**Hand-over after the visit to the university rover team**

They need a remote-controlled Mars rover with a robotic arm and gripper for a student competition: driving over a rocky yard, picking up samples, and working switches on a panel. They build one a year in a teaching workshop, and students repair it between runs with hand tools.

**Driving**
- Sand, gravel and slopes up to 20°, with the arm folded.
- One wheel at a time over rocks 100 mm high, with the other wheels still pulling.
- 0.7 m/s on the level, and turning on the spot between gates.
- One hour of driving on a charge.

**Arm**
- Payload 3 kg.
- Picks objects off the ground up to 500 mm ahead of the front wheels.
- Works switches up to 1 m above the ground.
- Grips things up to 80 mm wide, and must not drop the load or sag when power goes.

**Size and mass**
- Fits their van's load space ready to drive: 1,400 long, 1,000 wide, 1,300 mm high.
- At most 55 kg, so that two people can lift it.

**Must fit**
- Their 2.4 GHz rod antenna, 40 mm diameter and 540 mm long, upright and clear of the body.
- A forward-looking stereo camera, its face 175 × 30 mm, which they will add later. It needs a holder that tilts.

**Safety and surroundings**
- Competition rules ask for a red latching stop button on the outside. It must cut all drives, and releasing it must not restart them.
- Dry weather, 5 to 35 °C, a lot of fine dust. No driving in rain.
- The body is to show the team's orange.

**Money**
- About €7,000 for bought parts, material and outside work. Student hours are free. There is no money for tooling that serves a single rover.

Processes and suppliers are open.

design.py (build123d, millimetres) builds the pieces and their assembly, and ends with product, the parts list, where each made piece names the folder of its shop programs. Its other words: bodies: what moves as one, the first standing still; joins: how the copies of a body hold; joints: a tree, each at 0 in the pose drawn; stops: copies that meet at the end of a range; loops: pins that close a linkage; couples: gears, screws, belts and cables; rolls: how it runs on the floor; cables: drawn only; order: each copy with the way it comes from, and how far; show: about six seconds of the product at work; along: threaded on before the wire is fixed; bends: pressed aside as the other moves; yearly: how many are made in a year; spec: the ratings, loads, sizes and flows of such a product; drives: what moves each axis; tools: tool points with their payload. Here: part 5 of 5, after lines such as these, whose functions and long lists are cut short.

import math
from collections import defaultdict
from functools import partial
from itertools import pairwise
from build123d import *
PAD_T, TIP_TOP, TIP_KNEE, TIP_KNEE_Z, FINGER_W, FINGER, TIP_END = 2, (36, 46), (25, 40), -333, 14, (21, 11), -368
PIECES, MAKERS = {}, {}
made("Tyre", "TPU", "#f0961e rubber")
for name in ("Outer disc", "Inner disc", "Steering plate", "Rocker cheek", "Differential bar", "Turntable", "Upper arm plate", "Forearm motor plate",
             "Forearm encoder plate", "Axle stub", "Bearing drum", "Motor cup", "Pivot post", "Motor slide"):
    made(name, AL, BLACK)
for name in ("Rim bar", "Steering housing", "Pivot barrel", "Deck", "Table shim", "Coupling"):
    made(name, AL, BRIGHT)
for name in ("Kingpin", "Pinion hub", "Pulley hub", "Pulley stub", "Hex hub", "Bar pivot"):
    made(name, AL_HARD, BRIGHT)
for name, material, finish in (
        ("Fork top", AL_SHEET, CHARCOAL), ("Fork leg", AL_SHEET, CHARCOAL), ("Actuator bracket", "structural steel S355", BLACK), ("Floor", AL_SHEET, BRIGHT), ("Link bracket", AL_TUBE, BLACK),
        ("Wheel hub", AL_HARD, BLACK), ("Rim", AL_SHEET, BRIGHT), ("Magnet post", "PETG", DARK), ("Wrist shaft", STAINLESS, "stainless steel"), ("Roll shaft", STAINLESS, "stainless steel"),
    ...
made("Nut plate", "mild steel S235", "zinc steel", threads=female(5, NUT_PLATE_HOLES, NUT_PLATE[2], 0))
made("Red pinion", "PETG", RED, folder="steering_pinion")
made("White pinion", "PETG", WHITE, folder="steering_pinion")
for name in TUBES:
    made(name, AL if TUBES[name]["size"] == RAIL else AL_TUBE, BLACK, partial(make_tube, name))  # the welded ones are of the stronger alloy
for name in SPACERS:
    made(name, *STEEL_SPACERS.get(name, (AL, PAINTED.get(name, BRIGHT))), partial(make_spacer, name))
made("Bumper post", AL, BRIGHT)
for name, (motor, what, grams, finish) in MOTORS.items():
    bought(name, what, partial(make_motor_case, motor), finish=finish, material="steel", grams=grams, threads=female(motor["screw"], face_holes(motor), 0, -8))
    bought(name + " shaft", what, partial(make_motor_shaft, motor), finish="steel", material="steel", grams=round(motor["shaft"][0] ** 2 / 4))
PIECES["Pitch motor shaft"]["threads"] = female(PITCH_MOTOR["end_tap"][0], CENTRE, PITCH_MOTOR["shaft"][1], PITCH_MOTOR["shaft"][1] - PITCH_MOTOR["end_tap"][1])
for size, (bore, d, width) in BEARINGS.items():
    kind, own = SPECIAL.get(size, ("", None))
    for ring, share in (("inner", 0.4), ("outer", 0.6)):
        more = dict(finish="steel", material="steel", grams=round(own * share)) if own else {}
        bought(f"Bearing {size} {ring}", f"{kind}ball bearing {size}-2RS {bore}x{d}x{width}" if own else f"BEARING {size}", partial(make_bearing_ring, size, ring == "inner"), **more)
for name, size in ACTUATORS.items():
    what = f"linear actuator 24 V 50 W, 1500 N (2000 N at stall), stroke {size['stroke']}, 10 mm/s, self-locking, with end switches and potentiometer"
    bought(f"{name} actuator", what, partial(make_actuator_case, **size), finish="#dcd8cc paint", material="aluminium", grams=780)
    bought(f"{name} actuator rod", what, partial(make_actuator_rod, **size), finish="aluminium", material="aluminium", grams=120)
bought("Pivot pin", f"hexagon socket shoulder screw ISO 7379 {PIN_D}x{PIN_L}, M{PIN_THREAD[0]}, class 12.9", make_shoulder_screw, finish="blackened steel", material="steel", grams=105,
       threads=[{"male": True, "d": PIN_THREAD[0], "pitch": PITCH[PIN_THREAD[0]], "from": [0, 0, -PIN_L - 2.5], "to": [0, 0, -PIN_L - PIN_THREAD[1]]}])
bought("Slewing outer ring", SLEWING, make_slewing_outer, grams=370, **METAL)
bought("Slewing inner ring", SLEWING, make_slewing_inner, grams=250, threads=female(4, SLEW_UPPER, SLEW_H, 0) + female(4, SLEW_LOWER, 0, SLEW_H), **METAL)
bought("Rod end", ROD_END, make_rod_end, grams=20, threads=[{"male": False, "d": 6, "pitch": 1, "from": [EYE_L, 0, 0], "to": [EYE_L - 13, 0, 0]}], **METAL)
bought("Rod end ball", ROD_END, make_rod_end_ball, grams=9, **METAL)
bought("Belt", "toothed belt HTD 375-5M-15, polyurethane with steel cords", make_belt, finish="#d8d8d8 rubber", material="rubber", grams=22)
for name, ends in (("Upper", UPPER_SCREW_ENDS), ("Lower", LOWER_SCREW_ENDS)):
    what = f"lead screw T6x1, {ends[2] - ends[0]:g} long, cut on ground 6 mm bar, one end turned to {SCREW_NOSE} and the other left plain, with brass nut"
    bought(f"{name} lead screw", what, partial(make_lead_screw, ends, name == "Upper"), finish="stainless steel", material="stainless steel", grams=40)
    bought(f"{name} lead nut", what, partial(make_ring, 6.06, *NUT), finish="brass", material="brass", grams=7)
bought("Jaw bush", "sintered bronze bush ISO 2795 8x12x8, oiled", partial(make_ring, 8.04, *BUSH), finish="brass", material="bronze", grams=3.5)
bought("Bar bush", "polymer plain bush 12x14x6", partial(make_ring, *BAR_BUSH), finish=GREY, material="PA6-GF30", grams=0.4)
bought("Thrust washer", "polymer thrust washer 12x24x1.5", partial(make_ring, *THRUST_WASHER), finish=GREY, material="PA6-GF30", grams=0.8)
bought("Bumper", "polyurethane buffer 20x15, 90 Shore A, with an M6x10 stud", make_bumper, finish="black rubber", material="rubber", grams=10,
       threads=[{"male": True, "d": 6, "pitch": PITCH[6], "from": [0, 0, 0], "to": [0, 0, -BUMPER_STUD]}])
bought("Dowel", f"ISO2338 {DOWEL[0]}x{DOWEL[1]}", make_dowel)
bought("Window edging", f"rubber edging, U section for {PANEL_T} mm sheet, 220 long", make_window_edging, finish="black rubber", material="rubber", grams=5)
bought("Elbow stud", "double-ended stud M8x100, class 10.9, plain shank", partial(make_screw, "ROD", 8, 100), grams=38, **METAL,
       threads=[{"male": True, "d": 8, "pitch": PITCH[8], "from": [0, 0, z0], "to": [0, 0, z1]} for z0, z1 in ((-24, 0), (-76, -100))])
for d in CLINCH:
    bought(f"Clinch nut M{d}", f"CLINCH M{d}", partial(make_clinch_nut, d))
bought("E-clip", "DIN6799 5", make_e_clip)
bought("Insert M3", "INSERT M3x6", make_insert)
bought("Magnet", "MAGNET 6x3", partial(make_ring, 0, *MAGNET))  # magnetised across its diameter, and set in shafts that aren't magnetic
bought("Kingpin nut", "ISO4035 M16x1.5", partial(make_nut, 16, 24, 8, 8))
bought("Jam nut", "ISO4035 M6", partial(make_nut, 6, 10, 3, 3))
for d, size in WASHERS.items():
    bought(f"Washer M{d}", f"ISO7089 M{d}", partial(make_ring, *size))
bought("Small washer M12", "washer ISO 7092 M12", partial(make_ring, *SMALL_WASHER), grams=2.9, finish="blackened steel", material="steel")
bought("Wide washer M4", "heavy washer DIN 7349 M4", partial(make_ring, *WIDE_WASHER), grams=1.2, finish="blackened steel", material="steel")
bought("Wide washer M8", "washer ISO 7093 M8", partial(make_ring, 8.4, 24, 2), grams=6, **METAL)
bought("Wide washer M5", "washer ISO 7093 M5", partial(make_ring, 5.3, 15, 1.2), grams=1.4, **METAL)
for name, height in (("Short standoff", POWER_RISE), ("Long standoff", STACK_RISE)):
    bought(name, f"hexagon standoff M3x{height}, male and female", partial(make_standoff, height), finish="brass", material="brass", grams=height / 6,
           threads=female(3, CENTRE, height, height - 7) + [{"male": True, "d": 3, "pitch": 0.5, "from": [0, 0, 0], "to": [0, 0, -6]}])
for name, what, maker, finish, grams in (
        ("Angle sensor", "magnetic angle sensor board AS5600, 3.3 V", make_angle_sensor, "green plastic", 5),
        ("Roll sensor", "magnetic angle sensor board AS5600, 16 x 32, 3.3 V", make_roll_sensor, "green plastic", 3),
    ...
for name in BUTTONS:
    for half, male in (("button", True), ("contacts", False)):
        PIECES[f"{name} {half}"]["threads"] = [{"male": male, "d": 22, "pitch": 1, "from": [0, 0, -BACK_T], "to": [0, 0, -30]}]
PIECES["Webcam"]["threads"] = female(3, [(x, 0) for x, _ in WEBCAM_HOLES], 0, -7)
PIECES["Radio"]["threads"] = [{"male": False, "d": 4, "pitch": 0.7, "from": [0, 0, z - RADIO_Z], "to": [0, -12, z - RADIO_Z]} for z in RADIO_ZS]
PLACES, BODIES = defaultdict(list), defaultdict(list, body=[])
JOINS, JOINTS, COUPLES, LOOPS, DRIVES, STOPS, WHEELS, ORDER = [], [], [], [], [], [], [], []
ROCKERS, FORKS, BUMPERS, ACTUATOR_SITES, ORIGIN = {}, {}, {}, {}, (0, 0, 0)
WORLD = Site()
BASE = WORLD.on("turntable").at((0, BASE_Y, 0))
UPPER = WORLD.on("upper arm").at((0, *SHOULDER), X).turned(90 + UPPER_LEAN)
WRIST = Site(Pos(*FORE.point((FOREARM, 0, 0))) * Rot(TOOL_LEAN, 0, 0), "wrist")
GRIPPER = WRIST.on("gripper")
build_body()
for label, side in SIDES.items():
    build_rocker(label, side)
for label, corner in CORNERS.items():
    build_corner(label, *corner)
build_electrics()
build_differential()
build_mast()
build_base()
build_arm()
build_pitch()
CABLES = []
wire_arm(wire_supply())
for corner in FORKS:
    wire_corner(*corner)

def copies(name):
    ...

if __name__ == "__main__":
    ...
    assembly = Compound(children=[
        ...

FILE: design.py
        *copies("Rim bar"),  # Rim bar
        *copies("Steering housing"),  # Steering housing
        *copies("Pivot barrel"),  # Pivot barrel
        *copies("Deck"),  # Deck
        *copies("Table shim"),  # Table shim
        *copies("Coupling"),  # Coupling
        *copies("Kingpin"),  # Kingpin
        *copies("Pinion hub"),  # Pinion hub
        *copies("Pulley hub"),  # Pulley hub
        *copies("Pulley stub"),  # Pulley stub
        *copies("Hex hub"),  # Hex hub
        *copies("Bar pivot"),  # Bar pivot
        *copies("Fork top"),  # Fork top
        *copies("Fork leg"),  # Fork leg
        *copies("Actuator bracket"),  # Actuator bracket
        *copies("Floor"),  # Floor
        *copies("Link bracket"),  # Link bracket
        *copies("Wheel hub"),  # Wheel hub
        *copies("Rim"),  # Rim
        *copies("Magnet post"),  # Magnet post
        *copies("Wrist shaft"),  # Wrist shaft
        *copies("Roll shaft"),  # Roll shaft
        *copies("Guide rod"),  # Guide rod
        *copies("Front panel"),  # Front panel
        *copies("Side panel"),  # Side panel
        *copies("Back panel"),  # Back panel
        *copies("Ring gear"),  # Ring gear
        *copies("Steering pinion"),  # Steering pinion
        *copies("Battery shoe"),  # Battery shoe
        *copies("Camera fork"),  # Camera fork
        *copies("Camera cradle"),  # Camera cradle
        *copies("Antenna clamp"),  # Antenna clamp
        *copies("Gear case"),  # Gear case
        *copies("Base gear"),  # Base gear
        *copies("Base pinion"),  # Base pinion
        *copies("Pillow block"),  # Pillow block
        *copies("Shoulder sleeve"),  # Shoulder sleeve
        *copies("Elbow sleeve"),  # Elbow sleeve
        *copies("Motor pulley"),  # Motor pulley
        *copies("Wrist pulley"),  # Wrist pulley
        *copies("Input bevel"),  # Input bevel
        *copies("Output bevel"),  # Output bevel
        *copies("Jaw gear"),  # Jaw gear
        *copies("Wrist body"),  # Wrist body
        *copies("Gripper frame"),  # Gripper frame
        *copies("Roll bracket"),  # Roll bracket
        *copies("Bracket strap"),  # Bracket strap
        *copies("Left jaw"),  # Left jaw
        *copies("Right jaw"),  # Right jaw
        *copies("Fingertip"),  # Fingertip
        *copies("Finger pad"),  # Finger pad
        *copies("Webcam holder"),  # Webcam holder
        *copies("Power board"),  # Power board
        *copies("Node board"),  # Node board
        *copies("Stop board"),  # Stop board
        *copies("Nut plate"),  # Nut plate
        *copies("Red pinion"),  # Red pinion
        *copies("White pinion"),  # White pinion
        *copies("Side sill"),  # Side sill
        *copies("Middle post"),  # Middle post
        *copies("Front post"),  # Front post
        *copies("Front slope"),  # Front slope
        *copies("Top rail"),  # Top rail
        *copies("Arch rail"),  # Arch rail
        *copies("Rear post"),  # Rear post
        *copies("Tail slope"),  # Tail slope
        *copies("Tail rail"),  # Tail rail
        *copies("Cross member"),  # Cross member
        *copies("Tail beam"),  # Tail beam
        *copies("Tail member"),  # Tail member
        *copies("Rear rail"),  # Rear rail
        *copies("Mast pole"),  # Mast pole
        *copies("Arm beam"),  # Arm beam
        *copies("Rocker tube"),  # Rocker tube
        *copies("Ring spacer"),  # Ring spacer
        *copies("Cheek spacer"),  # Cheek spacer
        *copies("Race spacer"),  # Race spacer
        *copies("Elbow spacer"),  # Elbow spacer
        *copies("Long eye spacer"),  # Long eye spacer
        *copies("Short eye spacer"),  # Short eye spacer
        *copies("Upper arm stay"),  # Upper arm stay
        *copies("Bare stay"),  # Bare stay
        *copies("Stay end"),  # Stay end
        *copies("Forearm stay"),  # Forearm stay
        *copies("Kingpin spacer"),  # Kingpin spacer
        *copies("Kingpin washer"),  # Kingpin washer
        *copies("Shoulder core"),  # Shoulder core
        *copies("Elbow core"),  # Elbow core
        *copies("Roll spacer"),  # Roll spacer
        *copies("Crush sleeve 8x18"),  # Crush sleeve 8x18
        *copies("Crush sleeve 10x18"),  # Crush sleeve 10x18
        *copies("Crush sleeve 12x18"),  # Crush sleeve 12x18
        *copies("Crush sleeve 10x32"),  # Crush sleeve 10x32
        *copies("Crush sleeve 8x32"),  # Crush sleeve 8x32
        *copies("Bumper post"),  # Bumper post
        *copies("Wheel motor"),  # Wheel motor
        *copies("Wheel motor shaft"),  # Wheel motor shaft
        *copies("Steering motor"),  # Steering motor
        *copies("Steering motor shaft"),  # Steering motor shaft
        *copies("Base motor"),  # Base motor
        *copies("Base motor shaft"),  # Base motor shaft
        *copies("Pitch motor"),  # Pitch motor
        *copies("Pitch motor shaft"),  # Pitch motor shaft
        *copies("Roll motor"),  # Roll motor
        *copies("Roll motor shaft"),  # Roll motor shaft
        *copies("Jaw motor"),  # Jaw motor
        *copies("Jaw motor shaft"),  # Jaw motor shaft
        *copies("Bearing 7004 inner"),  # Bearing 7004 inner
        *copies("Bearing 7004 outer"),  # Bearing 7004 outer
        *copies("Bearing 6001 inner"),  # Bearing 6001 inner
        *copies("Bearing 6001 outer"),  # Bearing 6001 outer
        *copies("Bearing F6901 inner"),  # Bearing F6901 inner
        *copies("Bearing F6901 outer"),  # Bearing F6901 outer
        *copies("Bearing F6802 inner"),  # Bearing F6802 inner
        *copies("Bearing F6802 outer"),  # Bearing F6802 outer
        *copies("Bearing 6802 inner"),  # Bearing 6802 inner
        *copies("Bearing 6802 outer"),  # Bearing 6802 outer
        *copies("Bearing 6805 inner"),  # Bearing 6805 inner
        *copies("Bearing 6805 outer"),  # Bearing 6805 outer
        *copies("Bearing 6803 inner"),  # Bearing 6803 inner
        *copies("Bearing 6803 outer"),  # Bearing 6803 outer
        *copies("Bearing 686 inner"),  # Bearing 686 inner
        *copies("Bearing 686 outer"),  # Bearing 686 outer
        *copies("Bearing 624 inner"),  # Bearing 624 inner
        *copies("Bearing 624 outer"),  # Bearing 624 outer
        *copies("Bearing 6908 inner"),  # Bearing 6908 inner
        *copies("Bearing 6908 outer"),  # Bearing 6908 outer
        *copies("Bearing 6810 inner"),  # Bearing 6810 inner
        *copies("Bearing 6810 outer"),  # Bearing 6810 outer
        *copies("Shoulder actuator"),  # Shoulder actuator
        *copies("Shoulder actuator rod"),  # Shoulder actuator rod
        *copies("Elbow actuator"),  # Elbow actuator
        *copies("Elbow actuator rod"),  # Elbow actuator rod
        *copies("Pivot pin"),  # Pivot pin
        *copies("Slewing outer ring"),  # Slewing outer ring
        *copies("Slewing inner ring"),  # Slewing inner ring
        *copies("Rod end"),  # Rod end
        *copies("Rod end ball"),  # Rod end ball
        *copies("Belt"),  # Belt
        *copies("Upper lead screw"),  # Upper lead screw
        *copies("Upper lead nut"),  # Upper lead nut
        *copies("Lower lead screw"),  # Lower lead screw
        *copies("Lower lead nut"),  # Lower lead nut
        *copies("Jaw bush"),  # Jaw bush
        *copies("Bar bush"),  # Bar bush
        *copies("Thrust washer"),  # Thrust washer
        *copies("Bumper"),  # Bumper
        *copies("Dowel"),  # Dowel
        *copies("Window edging"),  # Window edging
        *copies("Elbow stud"),  # Elbow stud
        *copies("Clinch nut M3"),  # Clinch nut M3
        *copies("Clinch nut M4"),  # Clinch nut M4
        *copies("E-clip"),  # E-clip
        *copies("Insert M3"),  # Insert M3
        *copies("Magnet"),  # Magnet
        *copies("Kingpin nut"),  # Kingpin nut
        *copies("Jam nut"),  # Jam nut
        *copies("Washer M5"),  # Washer M5
        *copies("Washer M6"),  # Washer M6
        *copies("Washer M10"),  # Washer M10
        *copies("Washer M12"),  # Washer M12
        *copies("Small washer M12"),  # Small washer M12
        *copies("Wide washer M4"),  # Wide washer M4
        *copies("Wide washer M8"),  # Wide washer M8
        *copies("Wide washer M5"),  # Wide washer M5
        *copies("Short standoff"),  # Short standoff
        *copies("Long standoff"),  # Long standoff
        *copies("Angle sensor"),  # Angle sensor
        *copies("Roll sensor"),  # Roll sensor
        *copies("Wrist encoder"),  # Wrist encoder
        *copies("Motor driver"),  # Motor driver
        *copies("Battery"),  # Battery
        *copies("Stop button"),  # Stop button
        *copies("Stop contacts"),  # Stop contacts
        *copies("Start button"),  # Start button
        *copies("Start contacts"),  # Start contacts
        *copies("Computer"),  # Computer
        *copies("Converter 12 V"),  # Converter 12 V
        *copies("Converter 5 V"),  # Converter 5 V
        *copies("Contactor"),  # Contactor
        *copies("Main fuse"),  # Main fuse
        *copies("Radio"),  # Radio
        *copies("Antenna"),  # Antenna
        *copies("Harness plug"),  # Harness plug
        *copies("Arm power plug"),  # Arm power plug
        *copies("Arm signal plug"),  # Arm signal plug
        *copies("Motor plug"),  # Motor plug
        *copies("Webcam"),  # Webcam
        *copies("Screw M6x70"),  # Screw M6x70
        *copies("Lock nut M6"),  # Lock nut M6
        *copies("Screw M6x50"),  # Screw M6x50
        *copies("Screw M6x30"),  # Screw M6x30
        *copies("Screw M5x35"),  # Screw M5x35
        *copies("Lock nut M5"),  # Lock nut M5
        *copies("Tapping screw 4.2x13"),  # Tapping screw 4.2x13
        *copies("Tapping screw 4.2x9.5"),  # Tapping screw 4.2x9.5
        *copies("Screw M6x25"),  # Screw M6x25
        *copies("Screw M5x12"),  # Screw M5x12
        *copies("Screw M6x55"),  # Screw M6x55
        *copies("Screw M5x55"),  # Screw M5x55
        *copies("Screw M3x12"),  # Screw M3x12
        *copies("Screw M3x20"),  # Screw M3x20
        *copies("Set screw M3x10"),  # Set screw M3x10
        *copies("Screw M5x50"),  # Screw M5x50
        *copies("Screw M4x60"),  # Screw M4x60
        *copies("Lock nut M4"),  # Lock nut M4
        *copies("Screw M5x16"),  # Screw M5x16
        *copies("Screw M3x6"),  # Screw M3x6
        *copies("Button screw M4x12"),  # Button screw M4x12
        *copies("Screw M4x35"),  # Screw M4x35
        *copies("Button screw M4x20"),  # Button screw M4x20
        *copies("Button screw M4x10"),  # Button screw M4x10
        *copies("Screw M4x20"),  # Screw M4x20
        *copies("Screw M4x8"),  # Screw M4x8
        *copies("Screw M8x55"),  # Screw M8x55
        *copies("Lock nut M8"),  # Lock nut M8
        *copies("Threaded rod M6x35"),  # Threaded rod M6x35
        *copies("Screw M6x40"),  # Screw M6x40
        *copies("Screw M6x35"),  # Screw M6x35
        *copies("Screw M4x30"),  # Screw M4x30
        *copies("Screw M4x50"),  # Screw M4x50
        *copies("Tapping screw 4.2x16"),  # Tapping screw 4.2x16
        *copies("Tapping screw 4.2x19"),  # Tapping screw 4.2x19
        *copies("Tapping screw 2.9x9.5"),  # Tapping screw 2.9x9.5
        *copies("Screw M4x16"),  # Screw M4x16
        *copies("Countersunk screw M4x20"),  # Countersunk screw M4x20
        *copies("Lock nut M10"),  # Lock nut M10
        *copies("Screw M5x100"),  # Screw M5x100
        *copies("Screw M5x65"),  # Screw M5x65
        *copies("Screw M5x20"),  # Screw M5x20
        *copies("Screw M8x40"),  # Screw M8x40
        *copies("Screw M5x120"),  # Screw M5x120
        *copies("Countersunk screw M3x16"),  # Countersunk screw M3x16
        *copies("Set screw M3x20"),  # Set screw M3x20
        *copies("Set screw M3x8"),  # Set screw M3x8
        *copies("Set screw M3x4"),  # Set screw M3x4
        *copies("Tapping screw 4.2x25"),  # Tapping screw 4.2x25
        *copies("Screw M3x10"),  # Screw M3x10
        *copies("Tapping screw 2.9x13"),  # Tapping screw 2.9x13
        *copies("Screw M6x60"),  # Screw M6x60
        *copies("Lower arm tie"),  # Lower arm tie
        *copies("Upper arm tie"),  # Upper arm tie
        *copies("Forearm tie"),  # Forearm tie
        *copies("Rocker tie"),  # Rocker tie
        *copies("Fork tie"),  # Fork tie
    ])

product = {
    "name": "Student Mars rover with robotic arm",
    "yearly": 1,
    "pieces": PIECES,
    "bodies": dict(BODIES),
    "joins": JOINS,
    "joints": JOINTS,
    "stops": STOPS,
    "bends": [[bumper, "Differential bar-1"] for bumper in BUMPERS.values()],
    "loops": LOOPS,
    "couples": COUPLES,
    "drives": DRIVES,
    "tools": [{"on": "Gripper frame-1", "at": WRIST.point((0, 0, TIP_KNEE_Z)), "payload_kg": 3}],
    "rolls": {"along": [0, -1, 0], "wheels": WHEELS},
    "cables": CABLES,
    "order": ORDER,
    "show": [
        {"move": {"roll": 250, "elbow": 45, "wrist pitch": 20}, "seconds": 1.4},
        {"move": {"shoulder": 40, "elbow": 40, "wrist pitch": -10, "left jaw": 33}, "seconds": 1.3},
        {"move": {"left jaw": -10, "wrist roll": 90}, "seconds": 0.8},
        {"move": {"shoulder": 5, "elbow": 80, "wrist pitch": -20, "base": 50}, "seconds": 1.4},
        {"move": {"front left steering": -57, "front right steering": 57, "rear left steering": 57, "rear right steering": -57, "wrist roll": 0}, "seconds": 1.1},
    ],
    "spec": {"grams": 46000, "volts": 24, "run_hours": 1, "loads": [{"on": "Gripper frame-1", "newtons": 30, "way": [0, 0, -1]}]},  # the mass is an estimate
}
